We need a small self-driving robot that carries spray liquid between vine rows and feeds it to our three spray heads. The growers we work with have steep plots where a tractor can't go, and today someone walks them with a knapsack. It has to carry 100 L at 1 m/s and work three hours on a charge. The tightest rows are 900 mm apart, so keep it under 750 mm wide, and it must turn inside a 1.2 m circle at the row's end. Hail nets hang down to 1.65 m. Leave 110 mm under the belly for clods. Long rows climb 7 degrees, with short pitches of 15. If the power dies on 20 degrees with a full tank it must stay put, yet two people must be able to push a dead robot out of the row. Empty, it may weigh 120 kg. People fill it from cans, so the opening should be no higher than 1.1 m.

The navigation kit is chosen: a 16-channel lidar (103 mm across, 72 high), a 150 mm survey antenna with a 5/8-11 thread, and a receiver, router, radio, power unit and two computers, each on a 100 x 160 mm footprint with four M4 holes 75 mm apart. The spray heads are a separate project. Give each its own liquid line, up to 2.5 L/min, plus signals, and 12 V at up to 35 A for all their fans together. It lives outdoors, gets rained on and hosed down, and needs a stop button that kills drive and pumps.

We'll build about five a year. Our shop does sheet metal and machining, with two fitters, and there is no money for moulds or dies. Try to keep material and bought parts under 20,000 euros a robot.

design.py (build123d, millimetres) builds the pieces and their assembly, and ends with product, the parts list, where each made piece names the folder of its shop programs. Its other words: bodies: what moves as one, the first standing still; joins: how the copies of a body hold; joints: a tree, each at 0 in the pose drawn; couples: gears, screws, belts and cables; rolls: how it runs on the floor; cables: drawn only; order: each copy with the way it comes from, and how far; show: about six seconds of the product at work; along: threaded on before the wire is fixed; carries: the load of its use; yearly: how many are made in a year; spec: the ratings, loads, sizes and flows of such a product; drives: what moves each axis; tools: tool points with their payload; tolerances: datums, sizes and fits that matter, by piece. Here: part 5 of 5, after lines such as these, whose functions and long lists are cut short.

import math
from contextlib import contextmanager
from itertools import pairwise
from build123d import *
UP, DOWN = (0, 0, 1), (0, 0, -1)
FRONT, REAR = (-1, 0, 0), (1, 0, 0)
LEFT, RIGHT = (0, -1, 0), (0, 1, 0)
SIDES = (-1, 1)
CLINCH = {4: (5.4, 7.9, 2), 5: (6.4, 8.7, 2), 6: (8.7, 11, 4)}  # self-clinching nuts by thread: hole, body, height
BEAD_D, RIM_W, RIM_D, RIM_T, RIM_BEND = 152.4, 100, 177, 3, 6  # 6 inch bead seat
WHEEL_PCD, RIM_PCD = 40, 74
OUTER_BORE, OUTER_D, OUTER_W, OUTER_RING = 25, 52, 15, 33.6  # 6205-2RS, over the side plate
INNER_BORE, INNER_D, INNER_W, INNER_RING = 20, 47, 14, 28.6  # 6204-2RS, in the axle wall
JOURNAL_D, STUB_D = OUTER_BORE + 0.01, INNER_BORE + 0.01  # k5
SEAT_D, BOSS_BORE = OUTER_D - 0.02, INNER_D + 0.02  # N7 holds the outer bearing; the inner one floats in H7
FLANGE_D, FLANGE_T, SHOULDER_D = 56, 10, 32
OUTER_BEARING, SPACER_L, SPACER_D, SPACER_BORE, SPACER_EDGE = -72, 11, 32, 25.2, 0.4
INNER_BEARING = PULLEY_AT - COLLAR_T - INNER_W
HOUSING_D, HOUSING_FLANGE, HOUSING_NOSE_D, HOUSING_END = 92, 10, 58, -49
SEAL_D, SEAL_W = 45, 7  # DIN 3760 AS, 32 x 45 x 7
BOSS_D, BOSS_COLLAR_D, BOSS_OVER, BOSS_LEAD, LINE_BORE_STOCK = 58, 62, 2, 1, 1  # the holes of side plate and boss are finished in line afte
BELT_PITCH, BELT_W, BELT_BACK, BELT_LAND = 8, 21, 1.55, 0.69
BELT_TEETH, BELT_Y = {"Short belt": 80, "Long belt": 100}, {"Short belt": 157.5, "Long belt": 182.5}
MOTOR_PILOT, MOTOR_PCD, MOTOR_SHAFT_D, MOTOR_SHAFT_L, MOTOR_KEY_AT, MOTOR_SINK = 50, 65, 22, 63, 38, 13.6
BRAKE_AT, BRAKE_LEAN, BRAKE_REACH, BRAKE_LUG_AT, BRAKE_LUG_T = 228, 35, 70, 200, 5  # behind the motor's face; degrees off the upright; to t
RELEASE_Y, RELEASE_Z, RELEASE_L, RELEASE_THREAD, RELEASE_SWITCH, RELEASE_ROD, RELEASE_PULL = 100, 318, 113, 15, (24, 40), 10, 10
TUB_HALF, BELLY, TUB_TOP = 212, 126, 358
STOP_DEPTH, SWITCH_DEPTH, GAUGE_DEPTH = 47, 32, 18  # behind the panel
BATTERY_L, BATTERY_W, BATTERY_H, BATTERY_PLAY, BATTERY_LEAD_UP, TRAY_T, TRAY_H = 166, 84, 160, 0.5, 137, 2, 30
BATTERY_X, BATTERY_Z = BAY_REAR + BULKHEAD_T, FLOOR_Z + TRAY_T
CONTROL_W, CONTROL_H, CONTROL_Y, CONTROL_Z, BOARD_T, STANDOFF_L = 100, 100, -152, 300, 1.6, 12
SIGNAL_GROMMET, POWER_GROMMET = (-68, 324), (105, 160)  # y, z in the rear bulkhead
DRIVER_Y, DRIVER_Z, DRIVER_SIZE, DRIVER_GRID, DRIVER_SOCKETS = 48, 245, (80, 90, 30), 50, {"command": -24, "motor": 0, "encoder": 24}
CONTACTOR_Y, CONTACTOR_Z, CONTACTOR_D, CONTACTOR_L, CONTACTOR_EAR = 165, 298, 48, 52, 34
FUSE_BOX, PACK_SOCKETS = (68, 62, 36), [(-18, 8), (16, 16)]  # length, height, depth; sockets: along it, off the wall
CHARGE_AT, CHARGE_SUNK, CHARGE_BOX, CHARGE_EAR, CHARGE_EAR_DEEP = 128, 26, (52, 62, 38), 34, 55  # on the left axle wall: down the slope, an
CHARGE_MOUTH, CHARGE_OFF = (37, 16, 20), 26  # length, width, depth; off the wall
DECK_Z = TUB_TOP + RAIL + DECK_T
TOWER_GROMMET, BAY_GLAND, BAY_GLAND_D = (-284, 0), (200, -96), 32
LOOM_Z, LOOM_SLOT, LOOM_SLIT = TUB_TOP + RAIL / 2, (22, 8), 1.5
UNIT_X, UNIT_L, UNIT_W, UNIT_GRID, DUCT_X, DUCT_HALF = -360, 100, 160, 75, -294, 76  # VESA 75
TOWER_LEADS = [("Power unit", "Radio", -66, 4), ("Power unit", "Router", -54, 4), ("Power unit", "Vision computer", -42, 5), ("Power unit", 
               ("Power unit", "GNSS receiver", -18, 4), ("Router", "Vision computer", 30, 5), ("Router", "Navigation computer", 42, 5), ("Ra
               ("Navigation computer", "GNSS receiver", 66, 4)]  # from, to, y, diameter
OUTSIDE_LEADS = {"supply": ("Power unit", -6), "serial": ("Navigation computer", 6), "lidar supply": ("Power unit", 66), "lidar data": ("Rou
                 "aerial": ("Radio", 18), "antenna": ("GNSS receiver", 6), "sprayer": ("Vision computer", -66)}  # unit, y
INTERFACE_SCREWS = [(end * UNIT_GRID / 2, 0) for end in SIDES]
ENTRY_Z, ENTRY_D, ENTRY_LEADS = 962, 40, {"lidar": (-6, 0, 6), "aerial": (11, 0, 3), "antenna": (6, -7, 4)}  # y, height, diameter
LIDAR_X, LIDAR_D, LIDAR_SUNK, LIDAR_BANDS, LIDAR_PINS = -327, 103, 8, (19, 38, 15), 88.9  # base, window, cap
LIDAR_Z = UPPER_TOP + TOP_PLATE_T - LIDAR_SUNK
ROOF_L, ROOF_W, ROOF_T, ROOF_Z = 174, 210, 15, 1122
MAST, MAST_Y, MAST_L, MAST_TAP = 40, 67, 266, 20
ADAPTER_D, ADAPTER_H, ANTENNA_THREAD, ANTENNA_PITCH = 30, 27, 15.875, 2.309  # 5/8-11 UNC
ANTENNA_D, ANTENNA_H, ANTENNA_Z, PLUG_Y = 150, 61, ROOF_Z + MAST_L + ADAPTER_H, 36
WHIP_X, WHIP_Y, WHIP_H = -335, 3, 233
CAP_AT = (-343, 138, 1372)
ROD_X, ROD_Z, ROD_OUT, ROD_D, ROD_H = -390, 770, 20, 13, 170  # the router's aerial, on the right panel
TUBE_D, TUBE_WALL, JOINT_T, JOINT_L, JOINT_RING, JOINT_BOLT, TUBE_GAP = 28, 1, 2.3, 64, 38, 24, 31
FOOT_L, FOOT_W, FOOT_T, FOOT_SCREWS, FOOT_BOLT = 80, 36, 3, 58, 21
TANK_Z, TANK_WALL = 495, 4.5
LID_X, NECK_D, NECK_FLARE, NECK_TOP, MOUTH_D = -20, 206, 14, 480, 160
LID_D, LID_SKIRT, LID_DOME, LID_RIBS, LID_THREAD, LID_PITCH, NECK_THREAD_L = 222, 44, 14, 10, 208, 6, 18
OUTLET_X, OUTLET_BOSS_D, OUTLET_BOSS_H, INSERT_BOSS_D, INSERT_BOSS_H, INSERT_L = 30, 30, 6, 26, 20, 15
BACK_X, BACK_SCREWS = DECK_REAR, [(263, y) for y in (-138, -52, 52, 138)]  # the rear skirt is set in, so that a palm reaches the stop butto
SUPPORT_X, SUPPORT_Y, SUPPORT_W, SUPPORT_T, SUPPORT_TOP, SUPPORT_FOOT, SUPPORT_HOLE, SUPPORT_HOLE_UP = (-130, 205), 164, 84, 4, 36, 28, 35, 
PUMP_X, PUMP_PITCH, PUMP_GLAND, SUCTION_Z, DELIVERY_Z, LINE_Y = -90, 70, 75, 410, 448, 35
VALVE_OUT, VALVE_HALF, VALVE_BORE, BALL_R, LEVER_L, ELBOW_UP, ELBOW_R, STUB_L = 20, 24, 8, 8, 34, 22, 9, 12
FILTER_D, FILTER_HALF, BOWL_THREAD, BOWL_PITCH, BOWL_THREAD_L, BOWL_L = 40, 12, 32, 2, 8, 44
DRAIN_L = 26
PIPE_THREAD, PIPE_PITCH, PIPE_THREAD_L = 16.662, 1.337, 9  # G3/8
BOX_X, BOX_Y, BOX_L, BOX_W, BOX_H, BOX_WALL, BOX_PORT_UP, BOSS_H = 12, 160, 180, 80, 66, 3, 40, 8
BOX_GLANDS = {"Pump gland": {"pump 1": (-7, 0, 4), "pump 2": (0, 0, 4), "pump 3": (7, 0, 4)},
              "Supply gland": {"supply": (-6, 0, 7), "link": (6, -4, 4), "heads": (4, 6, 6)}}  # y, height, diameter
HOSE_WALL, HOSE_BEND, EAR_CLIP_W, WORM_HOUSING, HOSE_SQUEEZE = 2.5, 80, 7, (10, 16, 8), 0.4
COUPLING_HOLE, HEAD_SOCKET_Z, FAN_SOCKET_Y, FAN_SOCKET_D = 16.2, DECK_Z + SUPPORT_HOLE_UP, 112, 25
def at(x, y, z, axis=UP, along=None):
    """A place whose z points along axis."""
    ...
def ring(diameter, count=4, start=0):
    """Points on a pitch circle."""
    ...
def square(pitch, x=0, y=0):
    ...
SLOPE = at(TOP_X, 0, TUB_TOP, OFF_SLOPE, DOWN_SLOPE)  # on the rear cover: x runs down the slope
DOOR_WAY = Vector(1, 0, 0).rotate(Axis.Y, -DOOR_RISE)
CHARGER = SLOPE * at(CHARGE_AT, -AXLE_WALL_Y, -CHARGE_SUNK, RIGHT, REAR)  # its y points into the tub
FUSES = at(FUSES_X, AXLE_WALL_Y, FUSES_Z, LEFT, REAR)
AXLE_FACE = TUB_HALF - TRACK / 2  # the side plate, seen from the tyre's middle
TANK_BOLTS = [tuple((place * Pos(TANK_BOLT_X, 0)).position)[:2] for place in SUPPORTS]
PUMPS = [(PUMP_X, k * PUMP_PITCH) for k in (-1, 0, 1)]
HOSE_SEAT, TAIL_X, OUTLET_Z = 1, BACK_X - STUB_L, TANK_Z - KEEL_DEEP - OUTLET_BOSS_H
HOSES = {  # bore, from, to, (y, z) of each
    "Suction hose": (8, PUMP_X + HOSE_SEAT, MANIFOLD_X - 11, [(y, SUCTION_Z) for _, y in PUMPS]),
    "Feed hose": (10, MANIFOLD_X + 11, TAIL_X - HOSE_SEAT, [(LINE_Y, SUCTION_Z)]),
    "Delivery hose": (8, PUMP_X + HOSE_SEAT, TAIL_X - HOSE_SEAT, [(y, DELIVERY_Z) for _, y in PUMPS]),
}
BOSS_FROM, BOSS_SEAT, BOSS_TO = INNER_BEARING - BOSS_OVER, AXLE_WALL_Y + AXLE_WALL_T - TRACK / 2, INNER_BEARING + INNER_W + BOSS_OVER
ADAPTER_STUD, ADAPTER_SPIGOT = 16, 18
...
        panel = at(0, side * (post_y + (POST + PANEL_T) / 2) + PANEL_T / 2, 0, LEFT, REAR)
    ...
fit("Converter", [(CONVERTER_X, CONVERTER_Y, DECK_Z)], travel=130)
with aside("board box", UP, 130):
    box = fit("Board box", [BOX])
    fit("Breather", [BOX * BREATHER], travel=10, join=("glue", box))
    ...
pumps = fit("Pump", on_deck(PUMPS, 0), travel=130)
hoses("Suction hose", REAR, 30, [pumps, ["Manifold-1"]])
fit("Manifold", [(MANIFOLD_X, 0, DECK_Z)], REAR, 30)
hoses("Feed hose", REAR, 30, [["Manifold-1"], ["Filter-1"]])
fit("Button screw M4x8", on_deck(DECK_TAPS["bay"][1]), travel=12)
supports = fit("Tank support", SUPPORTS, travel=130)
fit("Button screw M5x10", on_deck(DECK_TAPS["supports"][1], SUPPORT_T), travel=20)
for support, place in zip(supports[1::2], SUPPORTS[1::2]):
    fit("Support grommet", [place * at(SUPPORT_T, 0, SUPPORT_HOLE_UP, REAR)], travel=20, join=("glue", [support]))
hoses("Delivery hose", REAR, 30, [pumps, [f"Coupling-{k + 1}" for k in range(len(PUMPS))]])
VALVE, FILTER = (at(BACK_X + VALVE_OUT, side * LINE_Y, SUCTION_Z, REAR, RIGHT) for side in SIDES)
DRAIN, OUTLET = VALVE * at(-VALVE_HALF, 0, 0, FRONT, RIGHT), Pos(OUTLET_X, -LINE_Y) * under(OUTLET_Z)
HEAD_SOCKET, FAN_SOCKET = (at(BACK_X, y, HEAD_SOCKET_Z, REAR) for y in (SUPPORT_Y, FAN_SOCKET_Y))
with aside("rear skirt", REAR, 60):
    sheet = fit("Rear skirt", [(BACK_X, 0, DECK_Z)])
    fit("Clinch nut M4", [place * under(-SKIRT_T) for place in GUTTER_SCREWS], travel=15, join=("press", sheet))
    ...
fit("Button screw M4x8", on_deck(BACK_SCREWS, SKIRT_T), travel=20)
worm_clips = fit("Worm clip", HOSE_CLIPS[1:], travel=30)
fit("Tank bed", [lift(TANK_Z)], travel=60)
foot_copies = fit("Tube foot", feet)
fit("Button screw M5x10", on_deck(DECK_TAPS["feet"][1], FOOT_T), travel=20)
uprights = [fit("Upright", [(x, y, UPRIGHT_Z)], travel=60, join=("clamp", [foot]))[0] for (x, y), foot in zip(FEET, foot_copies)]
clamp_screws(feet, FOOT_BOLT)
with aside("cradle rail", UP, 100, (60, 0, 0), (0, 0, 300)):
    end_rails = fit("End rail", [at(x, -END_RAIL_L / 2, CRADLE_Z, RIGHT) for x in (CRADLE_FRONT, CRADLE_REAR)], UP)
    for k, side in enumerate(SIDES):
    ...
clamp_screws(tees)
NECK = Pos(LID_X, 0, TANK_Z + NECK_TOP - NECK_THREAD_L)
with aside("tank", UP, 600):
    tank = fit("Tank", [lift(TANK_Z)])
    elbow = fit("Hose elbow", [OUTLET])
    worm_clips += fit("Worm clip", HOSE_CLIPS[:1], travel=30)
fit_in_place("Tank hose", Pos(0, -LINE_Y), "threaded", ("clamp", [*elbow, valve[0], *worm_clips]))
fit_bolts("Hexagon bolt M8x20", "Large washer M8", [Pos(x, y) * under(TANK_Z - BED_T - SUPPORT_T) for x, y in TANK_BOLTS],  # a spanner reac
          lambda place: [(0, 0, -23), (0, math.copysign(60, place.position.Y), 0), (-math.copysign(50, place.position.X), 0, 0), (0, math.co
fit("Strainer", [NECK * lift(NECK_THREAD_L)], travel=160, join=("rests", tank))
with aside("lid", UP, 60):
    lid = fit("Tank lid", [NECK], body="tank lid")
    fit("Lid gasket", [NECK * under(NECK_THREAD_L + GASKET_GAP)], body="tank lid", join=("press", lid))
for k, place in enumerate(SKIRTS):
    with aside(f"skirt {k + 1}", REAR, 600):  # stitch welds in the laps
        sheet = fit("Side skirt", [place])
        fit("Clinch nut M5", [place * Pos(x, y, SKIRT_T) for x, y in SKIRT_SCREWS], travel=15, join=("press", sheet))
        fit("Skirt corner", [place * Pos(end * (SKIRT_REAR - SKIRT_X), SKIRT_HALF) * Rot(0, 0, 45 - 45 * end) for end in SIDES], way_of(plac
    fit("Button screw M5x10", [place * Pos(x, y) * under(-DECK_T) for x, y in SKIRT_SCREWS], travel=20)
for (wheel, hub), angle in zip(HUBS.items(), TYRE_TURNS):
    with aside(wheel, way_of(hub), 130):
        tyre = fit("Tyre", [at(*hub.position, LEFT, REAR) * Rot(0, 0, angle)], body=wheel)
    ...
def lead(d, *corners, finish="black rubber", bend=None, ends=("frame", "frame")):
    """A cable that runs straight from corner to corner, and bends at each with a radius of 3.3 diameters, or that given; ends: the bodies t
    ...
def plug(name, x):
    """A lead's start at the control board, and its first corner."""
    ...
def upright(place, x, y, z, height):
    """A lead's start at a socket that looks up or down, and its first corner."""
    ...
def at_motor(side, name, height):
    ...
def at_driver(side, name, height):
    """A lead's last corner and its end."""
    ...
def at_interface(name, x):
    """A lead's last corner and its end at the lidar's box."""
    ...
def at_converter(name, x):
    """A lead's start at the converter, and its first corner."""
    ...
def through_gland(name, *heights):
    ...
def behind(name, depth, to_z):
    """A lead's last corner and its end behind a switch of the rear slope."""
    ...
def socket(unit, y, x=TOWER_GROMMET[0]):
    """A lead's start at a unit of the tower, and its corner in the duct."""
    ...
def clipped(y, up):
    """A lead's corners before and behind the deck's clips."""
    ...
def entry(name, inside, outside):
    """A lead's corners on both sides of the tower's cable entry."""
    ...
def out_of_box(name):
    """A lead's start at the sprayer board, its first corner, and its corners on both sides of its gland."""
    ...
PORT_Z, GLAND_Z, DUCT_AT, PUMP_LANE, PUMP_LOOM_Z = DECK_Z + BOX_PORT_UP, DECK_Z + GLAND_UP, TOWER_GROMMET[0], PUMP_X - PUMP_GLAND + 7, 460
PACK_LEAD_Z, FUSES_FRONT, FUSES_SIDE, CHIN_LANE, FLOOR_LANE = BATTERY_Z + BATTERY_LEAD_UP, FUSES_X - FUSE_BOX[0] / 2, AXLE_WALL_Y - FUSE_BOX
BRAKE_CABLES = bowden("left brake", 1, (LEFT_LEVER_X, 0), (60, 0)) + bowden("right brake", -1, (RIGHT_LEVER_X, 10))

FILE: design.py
BASE_LEADS = [
    *[lead(9, *upright(FUSES, u, FUSE_BOX[1] / 2 + 6, off, PACK_LEAD_Z), (x, y, PACK_LEAD_Z), (x, BATTERY_L / 2 + 1, PACK_LEAD_Z), finish="red rubber") for x, y, (u, off) in zip(PACKS, (134, 114), PACK_SOCKETS)],
    lead(6, (CHIN_LANE, FUSES_SIDE, 202), (CHIN_LANE, -40, 202), *((CHARGER * Pos(CHARGE_BOX[0] / 2 + off, 34, CHARGE_OFF)).position for off in (26, 0)), finish="red rubber"),
    lead(12, (FUSES_FRONT, 116, 214), (272, 116, 214), (240, CONTACTOR_Y, CONTACTOR_Z), (BATTERY_X + CONTACTOR_L, CONTACTOR_Y, CONTACTOR_Z), finish="red rubber"),
    *[lead(9, (FUSES_FRONT, y, 176), (270, y, 176), (200, y, FLOOR_LANE), (100, y, FLOOR_LANE), *at_driver(side, "supply", FLOOR_LANE))
      for side, y in (("left", POWER_GROMMET[0] + 5), ("right", POWER_GROMMET[0] - 5))],
    lead(5, (CHIN_LANE, FUSES_SIDE, 183), (CHIN_LANE, -114, 183), (280, -114, 183), (250, -114, 320), *plug("supply", 200)[::-1]),
    lead(3, (CHIN_LANE - 6, FUSES_SIDE, 183), (CHIN_LANE - 6, -108, 183), (274, -108, 183), (252, -110, 270), (180, -110, 270), *(Vector(p) - (0, 0, 5) for p in plug("contactor", 180)[::-1]), finish="red rubber"),
    lead(3, (RELEASE * Pos(-RELEASE_SWITCH[0] / 2, 0, 26)).position, (175, 70, RELEASE_Z), (230, 40, 312), (230, -120, 312), (265, -149, 252), *(p + (0, 6, 0) for p in behind("key", SWITCH_DEPTH, 252))),
    lead(5, *plug("contactor", 180), (180, CONTACTOR_Y - CONTACTOR_D / 2, CONTACTOR_Z)),
    lead(4, *plug("left command", 190), (190, -62, 331), (110, -62, 331), *at_driver("left", "command", 345), finish="grey rubber"),
    lead(4, *plug("right command", 180), (180, -73, 333), *at_driver("right", "command", 333), finish="grey rubber"),
    lead(4, *plug("left brake", 186), (186, -61, 320), (110, -61, 320), *at_motor("left", "brake", 320)[::-1]),
    lead(4, *plug("right brake", 176), (176, -72, 315), *at_motor("right", "brake", 315)[::-1]),
    *[lead(d, *at_motor(side, name, z), *at_driver(side, name, z)) for side in DRIVERS for name, d, z in (("motor", 8, 324), ("encoder", 4, 310))],
    lead(5, *plug("stop", 190), *behind("stop", STOP_DEPTH, 272)),
    lead(3, *plug("key", 180), (235, -160, 248), *behind("key", SWITCH_DEPTH, 250)),
    lead(3, *plug("power", 211), (211, -108, 304), (211, 104, 304), *behind("power", SWITCH_DEPTH, 293)),
    lead(4, *plug("display", 219), (219, -104, 300), (219, 96, 300), (285, 146, 276), *behind("display", GAUGE_DEPTH, 261), finish="grey rubber"),
]
TOWER_CABLES = [
    *[lead(d, *socket(a, y), *socket(b, y)[::-1]) for a, b, y, d in TOWER_LEADS],
    lead(5, *plug("tower", 182), (182, -168, LOOM_Z + 4), (136, -150, LOOM_Z + 4), *clipped(-2.2, 1), (-240, -6, LOOM_Z), (DUCT_AT, -6, LOOM_Z), *socket(*OUTSIDE_LEADS["supply"])[::-1]),
    lead(4, *plug("serial", 194), (194, -140, LOOM_Z), (150, -110, LOOM_Z), *clipped(2.4, 1.5), (-240, 6, LOOM_Z), (DUCT_AT, 6, LOOM_Z), *socket(*OUTSIDE_LEADS["serial"])[::-1], finish="grey rubber"),
    lead(4, *socket(*OUTSIDE_LEADS["lidar supply"], -272), (-272, 66, 610), *at_interface("supply", -272)),
    lead(5, *socket(*OUTSIDE_LEADS["lidar data"], -260), *at_interface("data", -260), finish="grey rubber"),
    lead(6, *at_interface("lidar", -266)[::-1], (-266, 150, 660), (-266, -6, 660), *entry("lidar", -266, -200), (-200, 0, LIDAR_Z + 9), (LIDAR_X + LIDAR_D / 2 + 10, 0, LIDAR_Z + 9)),
    lead(3, *socket(*OUTSIDE_LEADS["network"]), (DUCT_AT, 66, ROD_Z), (-300, 90, ROD_Z), (ROD_X, 90, ROD_Z), (ROD * lift(-10)).position),
    lead(3, *socket(*OUTSIDE_LEADS["aerial"]), (DUCT_AT, 18, ENTRY_Z - 30), *entry("aerial", DUCT_AT, -211), (-211, 11, ROOF_Z - 35), (WHIP_X, WHIP_Y, ROOF_Z - 35), (WHIP_X, WHIP_Y, ROOF_Z - 22)),
    lead(4, *socket(*OUTSIDE_LEADS["antenna"]), *entry("antenna", DUCT_AT, -204), (-204, 30, 1000), (-226, 92, 1060), (-226, 92, ROOF_Z + 6), (LIDAR_X, 92, ROOF_Z + 6),
         (LIDAR_X, 92, ANTENNA_Z - 70), (LIDAR_X, MAST_Y + PLUG_Y, ANTENNA_Z - 30), (LIDAR_X, MAST_Y + PLUG_Y, ANTENNA_Z - 6)),
    lead(1, (CAP_AT[0], CAP_AT[1], CAP_AT[2] + 8), (CAP_AT[0], CAP_AT[1] - 6, ANTENNA_Z - 12), (LIDAR_X, MAST_Y + PLUG_Y + 7, ANTENNA_Z)),  # the dust cap's tether
]
BAY_LEADS = [
    lead(8, (CHIN_LANE, FUSES_SIDE, 172), (CHIN_LANE, -101, 172), *through_gland("supply", 172, GLAND_Z), *at_converter("supply", 176)[::-1]),
    lead(7, *at_converter("board", 150), (150, BOX_Y - 6, GLAND_Z), *out_of_box("supply")[::-1]),
    lead(9, *at_converter("fans", 162), (162, FAN_SOCKET_Y, HEAD_SOCKET_Z), (FAN_SOCKET * lift(-18)).position),
    lead(4, *socket(*OUTSIDE_LEADS["sprayer"], -272), (-272, -66, 490), (-277, 0, 420), (-277, 0, LOOM_Z - 1), (-235, 0, LOOM_Z - 1), *clipped(0.6, -2.7)[::-1], (140, -60, LOOM_Z - 6),
         *through_gland("link", TUB_TOP, PORT_Z - 4), (186, BOX_Y + 6, PORT_Z - 4), *out_of_box("link")[:3][::-1], finish="grey rubber"),
    lead(6, *out_of_box("heads")[:3], (HEAD_SOCKET * lift(-18)).position),
    *[lead(4, *out_of_box(f"pump {k + 1}"), (-120, SUPPORT_Y + off, HEAD_SOCKET_Z), (PUMP_LANE - off, SUPPORT_Y + off, HEAD_SOCKET_Z), (PUMP_LANE - off, 118, PUMP_LOOM_Z),
           (PUMP_LANE - off, y + 30, PUMP_LOOM_Z), (x - PUMP_GLAND, y, PUMP_LOOM_Z), (x - PUMP_GLAND, y, DECK_Z + 60)) for k, ((x, y), off) in enumerate(zip(PUMPS, (-6, 0, 6)))],
]


# Pieces

def made(material, finish, *names, **more):
    return {name: {"folder": name.lower().replace(" ", "_"), "material": material, "finish": finish, **more} for name in names}


def bought(what, material, finish, grams, *threads, **more):
    return {"bought": what, "material": material, "finish": finish, "grams": grams, **({"threads": list(threads)} if threads else {}), **more}


def thread(male, d, pitch, start, end, place=Location()):
    """Along the z of the place."""
    return {"male": male, "d": d, "pitch": pitch, "from": [round(c, 3) for c in (place * lift(start)).position], "to": [round(c, 3) for c in (place * lift(end)).position]}


def clamp_thread(bolt, socket=Location()):
    return thread(False, 6, 1, 0.5, 16, socket * at(0, 0, bolt, RIGHT))


SHEET, EXTRUSION, BAR, MILD = "aluminium 5052-H32", "aluminium 6063-T6", "aluminium 6061-T6", "mild steel S235"
BLACK, GREY, YELLOW, ANODISED = "#26262a paint", "#45423f paint", "#e39a12 paint", "black anodised"
SCREW_NORMS = {"Cap": "ISO4762", "Button": "ISO7380", "Countersunk": "ISO10642", "Hexagon": "ISO4017", "Tapping": "TAPPING"}
GEARMOTOR = ("brushed DC gear motor 24 V 300 W, 4600 rpm, planetary gearbox 80 mm 79:1, 120 N m, shaft 22 x 63 on taper roller bearings for 5 kN and 250 N m of tilt, "
             "with spring-applied brake 1 N m 24 V 10 W and its hand release lever, quadrature encoder and suppression capacitors")
RELEASE_CONTROL = "twist-lock pull knob for two Bowden cables, 19 mm barrel, with NC contact 24 V 3 A"
SCANNER = "16-channel lidar scanner, 12 V 8 W, 103 x 72, with its motor and encoder"
STOP = "emergency stop button 22 mm, 30 mm head, twist release"
LATCH = "quarter-turn compression latch, 19 mm barrel, with knob"
BALL_VALVE = "three-way ball valve G3/8, L port, bottom entry by M16 x 1 bulkhead tail for 10 mm hose, lever, 15 bar"
BOWL_FILTER = "suction filter with 19 mm O-ring spigot and screw-off bowl, 50 mesh, M16 x 1 bulkhead tail for 10 mm hose"
P_CLIP = "P-clip 10 mm, band 12 wide, rubber-lined steel, M5"
MOTOR_CLIP = "P-clip 78 mm, band 20 wide, rubber-lined steel, 8.4 hole"
AERIAL = "433 MHz whip aerial, M10 bulkhead mount"
UNIT_NAMES = {"Radio": ("433 MHz radio modem, 12 V 2 W", 300), "Power unit": ("DC-DC power unit, 24 V to 12 V 150 W, six fused outlets", 900), "Router": ("Wi-Fi and 4G router with Ethernet switch, 12 V 6 W", 450),
              "Vision computer": ("fanless computer with RS-232 port, 12 V 25 W", 1000), "Navigation computer": ("fanless computer with RS-232 port, 12 V 25 W", 1000), "GNSS receiver": ("RTK GNSS receiver with inertial unit, 12 V 4 W", 500)}
TAIL_THREAD = thread(True, 16, 1, -VALVE_OUT - 1, -VALVE_OUT - STUB_L)
PORT_THREAD = thread(True, PIPE_THREAD, PIPE_PITCH, 0, -PIPE_THREAD_L)
PIECES = {
    **made(SHEET, GREY, "Floor", "Side plate", "Front bulkhead", "Rear bulkhead", "Drive wall", "Motor rib", "Axle wall", "Battery tray", "Deck", "Side skirt", "Skirt corner", "Rear skirt", "Tank bed",
           "Base plate", "Lower front panel", "Lower rear panel", "Lower side panel", "Upper front panel", "Upper side panel", "Upper right panel"),
    **made(SHEET, "aluminium", "Lower shelf", "Upper shelf", "Upper rear panel", "Board box lid", "Door pan"),
    **made(SHEET, YELLOW, "Front cover", "Rear cover", "Battery door"),
    **made(SHEET, "#63666b paint", "Stop plate", "Status plate"),
    **made(BAR, GREY, "Cleat", "Nose bar", "Jack pad", "Bearing boss", "Middle plate", "Top plate", "Roof", "Roof post"),
    **made(BAR, BLACK, "Bumper bracket", "Hub plate"),
    **made(BAR, ANODISED, "Bearing housing"),
    **made("structural steel S355", BLACK, "Bumper"),
    **made(MILD, BLACK, "Inner rim half", "Outer rim half"),
    **made(BAR, "aluminium", "Antenna adapter", "Motor plate"),
    **made(EXTRUSION, ANODISED, "Leg", "Cross rail", "Deck rail"),
    **made(EXTRUSION, "aluminium", "Cross bar", "Lower front post", "Lower rear post", "Upper post"),
    **made(EXTRUSION, "#6d6a66 paint", "Mast"),
    **made("steel C45", "zinc steel", "Axle", "Bearing spacer", "Thrust collar", "Axle cap"),
    **made(MILD, "zinc steel", "Rim ring"),
    **made("stainless steel 304", "stainless steel", "Upright", "Side rail", "End rail"),
    **made("structural steel S355", "zinc steel", "Tank support"),  # galvanised after folding
    **made("foam", "black rubber", "Front seal", "Rear seal", "Door seal", "Box gasket", "Tower dam"),  # closed-cell EPDM
    **made("PA12", BLACK, "Board box", "Gutter"),
    **made("FR4", "green", "Control board", "Sprayer board"),

    **{name: {"bought": f"{SCREW_NORMS[name.split()[0]]} {name.split()[2].strip(',')}", "finish": "zinc steel"} for name in PLACES if name.split()[0] in SCREW_NORMS},
    **{name: {"bought": norm} for name, norm in {"Clinch stud": "STUD M5x16", "Standoff": f"STANDOFF M3x{STANDOFF_L}", "Set screw": "ISO4026 M4x6", "Lock nut M5": "ISO7040 M5",
                                                 "Thin nut M6": "ISO4035 M6", "Thin nut M10": "ISO4035 M10", "Dowel": "ISO2338 4x10"}.items()},
    **{f"Clinch nut M{d}": {"bought": f"CLINCH M{d}"} for d in CLINCH},
    **{f"{name} 2RS {part} ring": {"bought": f"BEARING {number}"} for name, number in (("Bearing", 6205), ("Inner bearing", 6204)) for part in ("outer", "inner")},
    "Washer M5": {"bought": "ISO7089 M5", "material": "stainless steel 304", "finish": "stainless steel"},
    **{name: bought(f"open rubber grommet, {hole} mm hole, {panel} mm panel", "rubber EPDM", "black rubber", 4, flexible=True) for name, (hole, panel) in GROMMETS.items()},
    **{name: bought(what, "aluminium", "#303236 paint", grams, *(thread(False, 4, 0.7, 0, 10, Pos(x, y)) for x, y in square(UNIT_GRID))) for name, (what, grams) in UNIT_NAMES.items()},
    **{name: bought(f"braided spray hose {bore} x {bore + 2 * HOSE_WALL:g}, 10 bar", "rubber EPDM", "#d8d8d0 plastic", round((end - start) * 0.011 * bore), flexible=True) for name, (bore, start, end, _) in HOSES.items()},
    **{f"Ear clip {bore}": bought(f"stepless ear clip for a hose of {bore + 2 * HOSE_WALL:g} mm", "stainless steel 304", "stainless steel", 2) for bore in (8, 10)},
    "Slot nut 5": bought("T-slot nut for profile, slot 5, M5, drop-in with ball", "steel", "zinc steel", 2.2, thread(False, 5, 0.8, 0.8, -3.7)),
    "Slot nut 6": bought("T-slot nut for profile, slot 6, M5, drop-in with ball", "steel", "zinc steel", 6.4, thread(False, 5, 0.8, 0.9, -5)),
    "Panel washer": bought("large washer ISO 7093 M5, 5.3 x 15 x 1", "stainless steel 304", "stainless steel", 1.2),
    "Large washer M8": bought("large washer ISO 7093 M8, 8.4 x 24 x 2", "steel", "zinc steel", 6.2),
    "Thick washer M8": bought("hardened clamping washer DIN 6340 M8, 8.4 x 23 x 4", "steel", "zinc steel", 11),
    "Thick washer M5": bought("thick washer DIN 7349 M5, 5.3 x 15 x 2", "steel", "zinc steel", 2.4),
    "P-clip band": bought(P_CLIP, "zinc steel", "zinc steel", 5.4),
    "P-clip liner": bought(P_CLIP, "rubber", "black rubber", 1.1, flexible=True),
    "Motor clip band": bought(MOTOR_CLIP, "zinc steel", "zinc steel", 45, flexible=True),
    "Motor clip liner": bought(MOTOR_CLIP, "rubber", "black rubber", 11, flexible=True),
    "Support grommet": bought(f"flanged rubber bush {0.8 * SUPPORT_HOLE:g} x {SUPPORT_HOLE}, {SUPPORT_T + 2} long under its flange", "rubber EPDM", "black rubber", 4, flexible=True),
    "Cable entry": bought("split cable gland M40 x 1.5 for three leads with plugs", "PA6", "black plastic", 30, thread(True, ENTRY_D, 1.5, -1, -10)),
    "Entry nut": bought("gland lock nut M40 x 1.5", "PA6", "black plastic", 4, thread(False, ENTRY_D, 1.5, 0, 5)),
    "Deck gland": bought("split cable gland M32 x 1.5 for two leads with plugs, IP66", "PA6", "black plastic", 20, thread(True, BAY_GLAND_D, 1.5, -1, -12)),
    "Deck gland nut": bought("gland lock nut M32 x 1.5", "PA6", "black plastic", 3, thread(False, BAY_GLAND_D, 1.5, 0, 5)),
    **{name: bought(f"split cable gland M32 x 1.5 for three leads of {', '.join(str(d) for _, _, d in leads.values())} mm with plugs, IP66", "PA6", "black plastic", 20, thread(True, BAY_GLAND_D, 1.5, -1, -10))
       for name, leads in BOX_GLANDS.items()},
    "Box gland nut": bought("gland lock nut M32 x 1.5", "PA6", "black plastic", 3, thread(False, BAY_GLAND_D, 1.5, 0, 5)),
    "Breather": bought("self-adhesive breathing membrane 12 mm, IP67", "PET", "white plastic", 0.1),
    "Vent": bought("snap-in louvred vent with filter mat, IP54, 140 x 50 cut-out", "ASA", "black plastic", 35),
    "Panel nut": bought("panel nut M19 x 1, 22 across flats", "brass", "nickel", 3, thread(False, 19, 1, 0, 3)),
    "Circlip": bought("bore circlip DIN 472 52 x 2, groove 55 x 2.15", "spring steel", "blackened steel", 8.2, flexible=True),
    "Shaft seal": bought("rotary shaft seal 32 x 45 x 7, type AS, nbr", "rubber NBR", "black rubber", 10),
    "Key": bought("parallel key DIN 6885 A 6 x 6 x 45", "steel C45", "steel", 12),
    "Axle key": bought("parallel key DIN 6885 A 8 x 7 x 40", "steel C45", "steel", 17),
    "Axle pulley": bought("timing pulley 8M, 8 mm pitch, 24 teeth, 50 wide, no flanges, hard anodised, bore 25, keyway", "aluminium 7075", "aluminium", 280),
    "Motor pulley": bought("timing pulley 8M, 8 mm pitch, 24 teeth, flanged for a 21 mm belt, bore 22, keyway", "steel C45", "blackened steel", 420, thread(False, 4, 0.7, 13.8, 26, at(0, 0, 0, REAR))),
    **{name: bought(f"timing belt 8M, 8 mm pitch, {BELT_W} wide, polyurethane with carbon cords, endless, {teeth * BELT_PITCH} long, {teeth} teeth", "TPU", "black rubber", round(0.8 * teeth), flexible=True)
       for name, teeth in BELT_TEETH.items()},
    "Gearmotor": bought(GEARMOTOR, "steel", "#2a2a2c paint", 5300, *(thread(False, 6, 1, 0, -12, Pos(x, y)) for x, y in ring(MOTOR_PCD, 4, 45))),
    "Gearmotor shaft": bought(GEARMOTOR, "steel", "steel", 290),
    "Brake lever": bought(GEARMOTOR, "steel", "zinc steel", 30),
    "Release barrel": bought(RELEASE_CONTROL, "aluminium", "aluminium", 70, thread(True, 19, 1, -1, -RELEASE_THREAD)),
    "Release knob": bought(RELEASE_CONTROL, "aluminium", "red plastic", 35),
    "Tyre": bought("lug tyre 13 x 5.00-6, 4 ply, 137 kPa", "rubber NR", "black rubber", 1500),
    "Inner tube": bought("inner tube 13 x 5.00-6 with bent valve", "rubber", "black rubber", 250, flexible=True),
    "Battery": bought("lithium-ion battery pack 25.2 V 35 Ah, sealed, with protection board 60 A, thermistor, fuse, handle and plug; two in parallel", "ABS", "black plastic", 3900),
    "Battery strap": bought("polyester webbing strap 25 wide with cam buckle and eyelet ends", "fabric", "black rubber", 60),
    "Motor driver": bought("brushed motor driver with encoder input, enable input and overvoltage clamp, 24 V, 20 A lasting, 50 A peak", "aluminium", "#303236 paint", 280,
                           *(thread(False, 4, 0.7, 0, 10, Pos(x, y)) for x, y in square(DRIVER_GRID))),
    "Contactor": bought("sealed DC contactor 150 A with mirror contact, coil 24 V 6 W", "PA6-GF30", "black plastic", 280),
    "Fuse box": bought("sealed two-bank fuse box 150 A with two IP67 battery sockets: blade fuses 1 A, 10 A and 15 A, MIDI fuses 30 A and 2 x 40 A", "PA6-GF30", "black plastic", 220),
    "Charge socket": bought("charge socket in a wall box, 2 poles, 24 V 50 A", "PC", "#8a8d90 plastic", 60),
    "Socket cap": bought("push-in sealing cap, 37 x 16", "rubber EPDM", "black rubber", 6),
    "Stop button": bought(STOP, "PA6", "black plastic", 20, thread(True, 22, 1.5, -1, -13)),
    "Stop mushroom": bought(STOP, "PA6", "#d0201a plastic", 10),
    "Stop contacts": bought("contact block 2 NC, 24 V 6 A, with M22 fixing collar", "PA6", "black plastic", 30, thread(False, 22, 1.5, -3, -14)),
    "Key switch": bought("key switch 19 mm, 24 V 2 A", "zinc", "chrome", 45, thread(True, 19, 1, -1, -SWITCH_DEPTH)),
    "Power button": bought("latching push switch 19 mm, 24 V 3 A", "stainless steel 304", "stainless steel", 25, thread(True, 19, 1, -1, -SWITCH_DEPTH)),
    "Head socket": bought("circular panel socket 19 mm, 8 poles, 5 A", "zinc", "nickel", 20, thread(True, 19, 1, -1, -18)),
    "Fan socket": bought("circular panel socket 25 mm, 2 poles, 12 V 40 A", "PA6", "black plastic", 25, thread(True, FAN_SOCKET_D, 1.5, -1, -18)),
    "Fan socket nut": bought("panel nut M25 x 1.5, 30 across flats", "PA6", "black plastic", 2, thread(False, FAN_SOCKET_D, 1.5, 0, 4)),
    "Status display": bought("snap-in battery and status display, 5 V", "ABS", "black plastic", 20),
    "Latch": bought(LATCH, "PA6-GF30", "black plastic", 12, thread(True, 19, 1, -1, -11)),
    "Latch knob": bought(LATCH, "PA6-GF30", "black plastic", 18, thread(True, 8, 1.25, -13, -21)),
    "Latch pawl": bought("latch pawl 50 mm with M8 lock nut", "steel", "zinc steel", 24, thread(False, 8, 1.25, -13, -20)),
    "Lidar base": bought(SCANNER, "aluminium", "#b9bcc0 paint", 300, thread(False, 6.35, 1.27, 0, 8)),
    "Lidar window": bought(SCANNER, "PC", "#1c5f80 plastic", 40),
    "Lidar cap": bought(SCANNER, "aluminium", "#b9bcc0 paint", 170),
    "Lidar rotor": bought(SCANNER, "aluminium", "black plastic", 320),
    "Lidar interface": bought("interface box of the lidar: 12 V inlet with 3 A fuse, Ethernet socket", "ABS", "black plastic", 110, *(thread(False, 4, 0.7, 0, 10, Pos(x, y)) for x, y in INTERFACE_SCREWS)),
    "Router aerial": bought("Wi-Fi and 4G rod aerial with elbow, M10 bulkhead mount", "TPU", "black plastic", 40, thread(True, 10, 1.5, 0, -10)),
    "Lidar screw": bought("socket cap screw 1/4-20 UNC x 1/2", "stainless steel 304", "stainless steel", 5, thread(True, 6.35, 1.27, 0, -12.7)),
    "GNSS antenna": bought("survey GNSS antenna 150 mm, 5/8-11 mount, TNC socket", "ASA", "white plastic", 400, thread(False, ANTENNA_THREAD, ANTENNA_PITCH, 0, ADAPTER_SPIGOT + 3)),
    "Dust cap": bought("TNC dust cap on a tether", "TPE", "black rubber", 2),
    "Aerial base": bought(AERIAL, "brass", "#2a2a2c paint", 40, thread(True, 10, 1.5, 0, -12)),
    "Aerial whip": bought(AERIAL, "TPU", "black plastic", 45),
    "Tee joint": bought("tee clamp joint for 28 mm pipe", "steel", BLACK, 130, clamp_thread(JOINT_BOLT)),
    "Corner joint": bought("corner clamp joint for 28 mm pipe", "steel", BLACK, 200, *(clamp_thread(JOINT_BOLT, socket) for socket in CORNER_SOCKETS)),
    "Tube foot": bought("clamp foot for 28 mm pipe", "steel", "zinc steel", 150, clamp_thread(FOOT_BOLT)),
    "Tank": bought("sprayer tank 100 L with 220 mm neck, four M8 inserts and G3/8 outlet", "HDPE", "#c9dd3a plastic", 5200,
                   thread(True, LID_THREAD, LID_PITCH, NECK_TOP - NECK_THREAD_L, NECK_TOP, Pos(LID_X, 0)), *(thread(False, 8, 1.25, 0, INSERT_L, Pos(x, y)) for x, y in TANK_BOLTS),
                   thread(False, PIPE_THREAD, PIPE_PITCH, 0, OUTLET_BOSS_H + TANK_WALL, Pos(OUTLET_X, -LINE_Y, OUTLET_Z - TANK_Z))),
    "Tank lid": bought("vented screw lid 220 mm for spray tanks", "PP", "black plastic", 320, thread(False, LID_THREAD, LID_PITCH, -2, NECK_THREAD_L)),
    "Lid gasket": bought("flat gasket 192 x 208 x 2.5", "rubber EPDM", "black rubber", 14),
    "Strainer": bought("filling strainer basket 150 mm", "PP", "white plastic", 110),
    "Hose elbow": bought("swivel elbow hose tail G3/8 with face seal, for 10 mm hose", "PP", "black plastic", 10, PORT_THREAD),
    "Filter socket": bought("adapter G3/8 with face seal, to a 19 mm O-ring socket", "PP", "black plastic", 7, PORT_THREAD),
    "Drain coupling": bought("self-sealing quick coupling G3/8 with face seal", "acetal (POM)", "white plastic", 12, PORT_THREAD),
    "Tank hose": bought("braided spray hose 10 x 15, 10 bar", "rubber EPDM", "#d8d8d0 plastic", 25, flexible=True),
    "Worm clip": bought("worm-drive hose clip 10 to 16 mm", "stainless steel 304", "stainless steel", 8),
    "Valve": bought(BALL_VALVE, "brass", "nickel", 150, TAIL_THREAD, *(thread(False, PIPE_THREAD, PIPE_PITCH, VALVE_HALF, VALVE_HALF - PIPE_THREAD_L - 0.5, at(0, 0, 0, (end, 0, 0))) for end in SIDES)),
    "Valve handle": bought(BALL_VALVE, "brass", "red plastic", 25),
    "Filter": bought(BOWL_FILTER, "PP", "black plastic", 50, TAIL_THREAD, thread(True, BOWL_THREAD, BOWL_PITCH, FILTER_HALF, FILTER_HALF + BOWL_THREAD_L)),
    "Filter O-ring": bought("O-ring 15 x 2.5, EPDM", "rubber EPDM", "black rubber", 0.3),
    "Filter bowl": bought(BOWL_FILTER, "PP", "white plastic", 20, thread(False, BOWL_THREAD, BOWL_PITCH, FILTER_HALF, FILTER_HALF + BOWL_THREAD_L + 1)),
    "Manifold": bought("three-way hose manifold, 10 mm to 8 mm tails", "PP", "black plastic", 70),
    "Pump": bought("diaphragm pump 12 V 3 A, 3 L/min, with internal bypass at 5 bar, 8 mm tails", "PP", "black plastic", 600),
    "Coupling": bought("self-sealing bulkhead quick coupling M16 x 1, 8 mm tail", "acetal (POM)", "white plastic", 12, thread(True, 16, 1, -1, -STUB_L)),
    "Coupling nut": bought("panel nut M16 x 1, 20 across flats", "brass", "nickel", 3, thread(False, 16, 1, 0, 4)),
    "Converter": bought("sealed DC-DC converter, 24 V to 12 V 50 A, two fused outlets", "aluminium", "aluminium", 1600),
}
PIECES["Cap screw M8x25, thread lock"]["finish"] = "blackened steel"
PIECES["Roof"]["threads"] = [thread(False, 10, 1.5, 0, ROOF_T, Pos(WHIP_X - LIDAR_X, WHIP_Y))]
PIECES["Antenna adapter"]["threads"] = [thread(True, 8, 1.25, -3, -ADAPTER_STUD), thread(True, ANTENNA_THREAD, ANTENNA_PITCH, ADAPTER_H + 5, ADAPTER_H + ADAPTER_SPIGOT)]
PIECES["Mast"]["threads"] = [thread(False, 8, 1.25, 0, MAST_TAP), thread(False, 8, 1.25, MAST_L, MAST_L - MAST_TAP)]


def joint(name, place, kind="hinge", on="frame", axis=None, **more):
    return {"name": name, "type": kind, "on": on, "moves": name, "at": in_stance(place.position), "axis": in_stance(axis or way_of(place)), **more}


def belted(side, front, rear):
    """The motor follows the front wheel by one belt, and the rear wheel follows the motor by the other."""
    motor, wheels = side + " motor", [f"{end} {side} wheel" for end in ("front", "rear")]
    return [{"follows": motor, "drive": wheels[0], "between": [PULLEYS[motor, front], PULLEYS[wheels[0]]], "belt": BELTS[motor, front]},
            {"follows": wheels[1], "drive": motor, "between": [PULLEYS[wheels[1]], PULLEYS[motor, rear]], "belt": BELTS[motor, rear]}]


product = {
    "name": "Autonomous vineyard spraying robot",
    "yearly": 5,
    "pieces": PIECES,
    "bodies": BODIES,
    "joins": JOINS,
    "joints": [
        *[joint(name, place, axis=LEFT) for name, place in WHEELS.items()],
        *[joint(name, place, axis=LEFT) for name, (place, _) in MOTORS.items()],
        joint("lidar", LIDAR),
        joint("tank lid", NECK, "screw", pitch=LID_PITCH, range=[0, 1800], comes_out=True),
        joint("battery door", SLOPE, "slide", axis=DOOR_WAY, range=[0, 130], comes_out=True, holds_by="hand", after={"left latch": 90, "right latch": 90}),
        *[joint(name, place, on="battery door", axis=way_of(place, (0, 0, -side)), range=[0, 90], holds_by=[f"Latch pawl-{k + 1}", "Rear cover-1"]) for k, (side, (name, place)) in enumerate(zip(SIDES, LATCHES.items()))],
        joint("stop button", PANEL["stop"], "slide", axis=way_of(SLOPE, DOWN), range=[0, 5], holds_by=["Stop mushroom-1", "Stop button-1"]),
        joint("socket cap", CHARGER, "slide", axis=way_of(SLOPE), range=[0, 12], comes_out=True, holds_by=["Socket cap-1", "Charge socket-1"]),
        joint("brake release", RELEASE, "slide", range=[0, RELEASE_PULL], holds_by=release[::-1]),
        *[joint(name, place, axis=way_of(place, REAR)) for name, place in LEVERS.items()],
        joint("valve", VALVE, range=[0, 180], holds_by=["Valve handle-1", "Valve-1"]),  # to the filter, shut, to the drain
        joint("filter bowl", FILTER, "screw", pitch=BOWL_PITCH, range=[0, 1800], comes_out=True),
    ],
    "couples": [*belted("left", "Short belt", "Long belt"), *belted("right", "Long belt", "Short belt"),
                *[{"follows": name, "drive": "brake release", "ratio": round(math.degrees(1 / BRAKE_REACH), 2), "cable": True} for name in LEVERS]],
    "rolls": {"along": in_stance(FRONT), "wheels": [[name, f"Tyre-{k + 1}"] for k, name in enumerate(WHEELS)]},
    "drives": [*[{"joint": f"front {side} wheel", "by": MOTORS[f"{side} motor"][1], "rated": 38, "peak": 120, "speed": 348, "brake": True} for side in ("left", "right")],
               {"joint": "lidar", "by": ["Lidar base-1", "Lidar rotor-1"], "rated": 0.01, "peak": 0.03, "speed": 3600, "brake": False}],
    "tools": [{"on": "Tank-1", "at": in_stance((70, 0, TANK_Z + 200)), "payload_kg": 100}],
    "carries": [{"on": ["Tank-1"], "newtons": 1000}],

    # Supply rails:
    #   24 V battery rail: two packs of 25.2 V 35 Ah, 60 A each, plug into the fuse box (6 mm2 each). The control board lies on it behind 10 A, and the charge socket,
    #     for the packs' own mains charger of 29.4 V 10 A, behind 15 A. 1760 Wh last 3.2 hours at the 490 W that this robot draws on level soil: 290 W drives and brakes, 120 W pumps, 80 W tower.
    #     That is without spray heads. Their fans add up to 470 W: 2.2 hours at half power and 1.7 at full, after which the packs are changed through the door.
    #   24 V drive rail, 150 A, from the fuse box through the contactor and back (16 mm2): left and right motor driver (40 A fuses, 6 mm2, 50 A peak),
    #     each with a motor lead and an encoder lead to its gearmotor; the sprayer's converter (30 A fuse, 4 mm2);
    #     and the control board's precharge and sense line (1 A fuse in the same bank, 0.5 mm2), which has a lead of its own to the contactor's plug. The contactor's lead carries only coil and mirror contact.
    #   24 V stop loop, 2.5 A, on the control board: power button, the stop button's first contact, the key switch and the release knob's contact feed the contactor's coil, the drive rail's precharge
    #     and both brakes, which have a lead each: the robot can't drive with its brakes released by hand. The stop button's second contact enables the drivers by their command leads. The controller reads both, the mirror contact and the drive rail.
    #   24 V, 7 A, through a transistor that the controller turns off at a low battery, to the tower's power unit, which gives 12 V to two computers, router, radio, receiver and the lidar's box.
    #   5 V, 1 A on the control board, behind the power button: controller, status display, the drivers' command lines, RS-232 to the navigation computer.
    #   12 V, 15 A from the converter to the sprayer board: three pumps of 3 A, each switched in its negative lead; 5 V discs and fan signals at the head socket; RS-232 to the vision computer.
    #   12 V, 35 A from the converter to the fan socket. The spray heads with their fans plug in at the rear skirt; they are not mounted on this robot.
    "cables": BASE_LEADS + TOWER_CABLES + BAY_LEADS + BRAKE_CABLES,
    "order": BENCHES[0],
    "show": [{"move": {"roll": 900, "lidar": 1440}, "seconds": 3, "steady": True}, {"move": {"roll": 0, "lidar": 2880}, "seconds": 3, "steady": True}],
    "tolerances": {  # about the drawn sizes, these give k5 on the journals, N7 in the housing and H7 in the boss
        "Axle": {"general": "ISO 2768-mK", "datums": [[0, WHEEL_PCD / 2 - 8, -RIM_T], [0, JOURNAL_D / 2, OUTER_BEARING + OUTER_W / 2]],
                 "features": [{"at": [0, JOURNAL_D / 2, OUTER_BEARING + OUTER_W / 2], "size": "h6", "ra": 0.8}, {"at": [0, STUB_D / 2, INNER_BEARING + INNER_W / 2], "size": "h6", "ra": 0.8},
                              {"at": [0, SHOULDER_D / 2, HOUSING_END - SEAL_W / 2], "size": "h9", "ra": 0.8}]},
        "Bearing housing": {"general": "ISO 2768-mK", "datums": [[HOUSING_D / 2 - 4, 0, AXLE_FACE], [0, SEAT_D / 2, OUTER_BEARING + OUTER_W / 2]],
                            "features": [{"at": [0, SEAT_D / 2, OUTER_BEARING + OUTER_W / 2], "size": "JS7", "ra": 1.6}]},
        "Bearing boss": {"general": "ISO 2768-mK", "datums": [[BOSS_COLLAR_D / 2 - 1, 0, BOSS_SEAT], [0, BOSS_BORE / 2, INNER_BEARING + INNER_W / 2]],
                         "features": [{"at": [0, BOSS_BORE / 2, INNER_BEARING + INNER_W / 2], "size": "JS7", "ra": 1.6}]},
    },
    "spec": {
        "size": [676, 990, 1476], "volts": 24, "run_hours": 3, "use": "vehicle, outdoor",
        "grams": 95000,
        "flows": [  # from the tank through valve and filter to each pump, from the tank to the drain, and from each pump to its spray head's coupling
            *[{"of": "water", "bar": 0.1, "in": in_stance((OUTLET * lift(-4)).position), "out": in_stance((x + 4, y, SUCTION_Z)), "open": {"valve": 0}, "shut": {"valve": 90}, "bore": 5} for x, y in PUMPS],
            {"of": "water", "bar": 0.1, "in": in_stance((OUTLET * lift(-4)).position), "out": in_stance((DRAIN * lift(DRAIN_L - 4)).position), "open": {"valve": 180}, "shut": {"valve": 90}, "bore": 5},
            *[{"of": "water", "bar": 5, "in": in_stance((x + 4, y, DELIVERY_Z)), "out": in_stance((BACK_X, y, DELIVERY_Z)), "bore": 5} for x, y in PUMPS],
        ],
    },
}
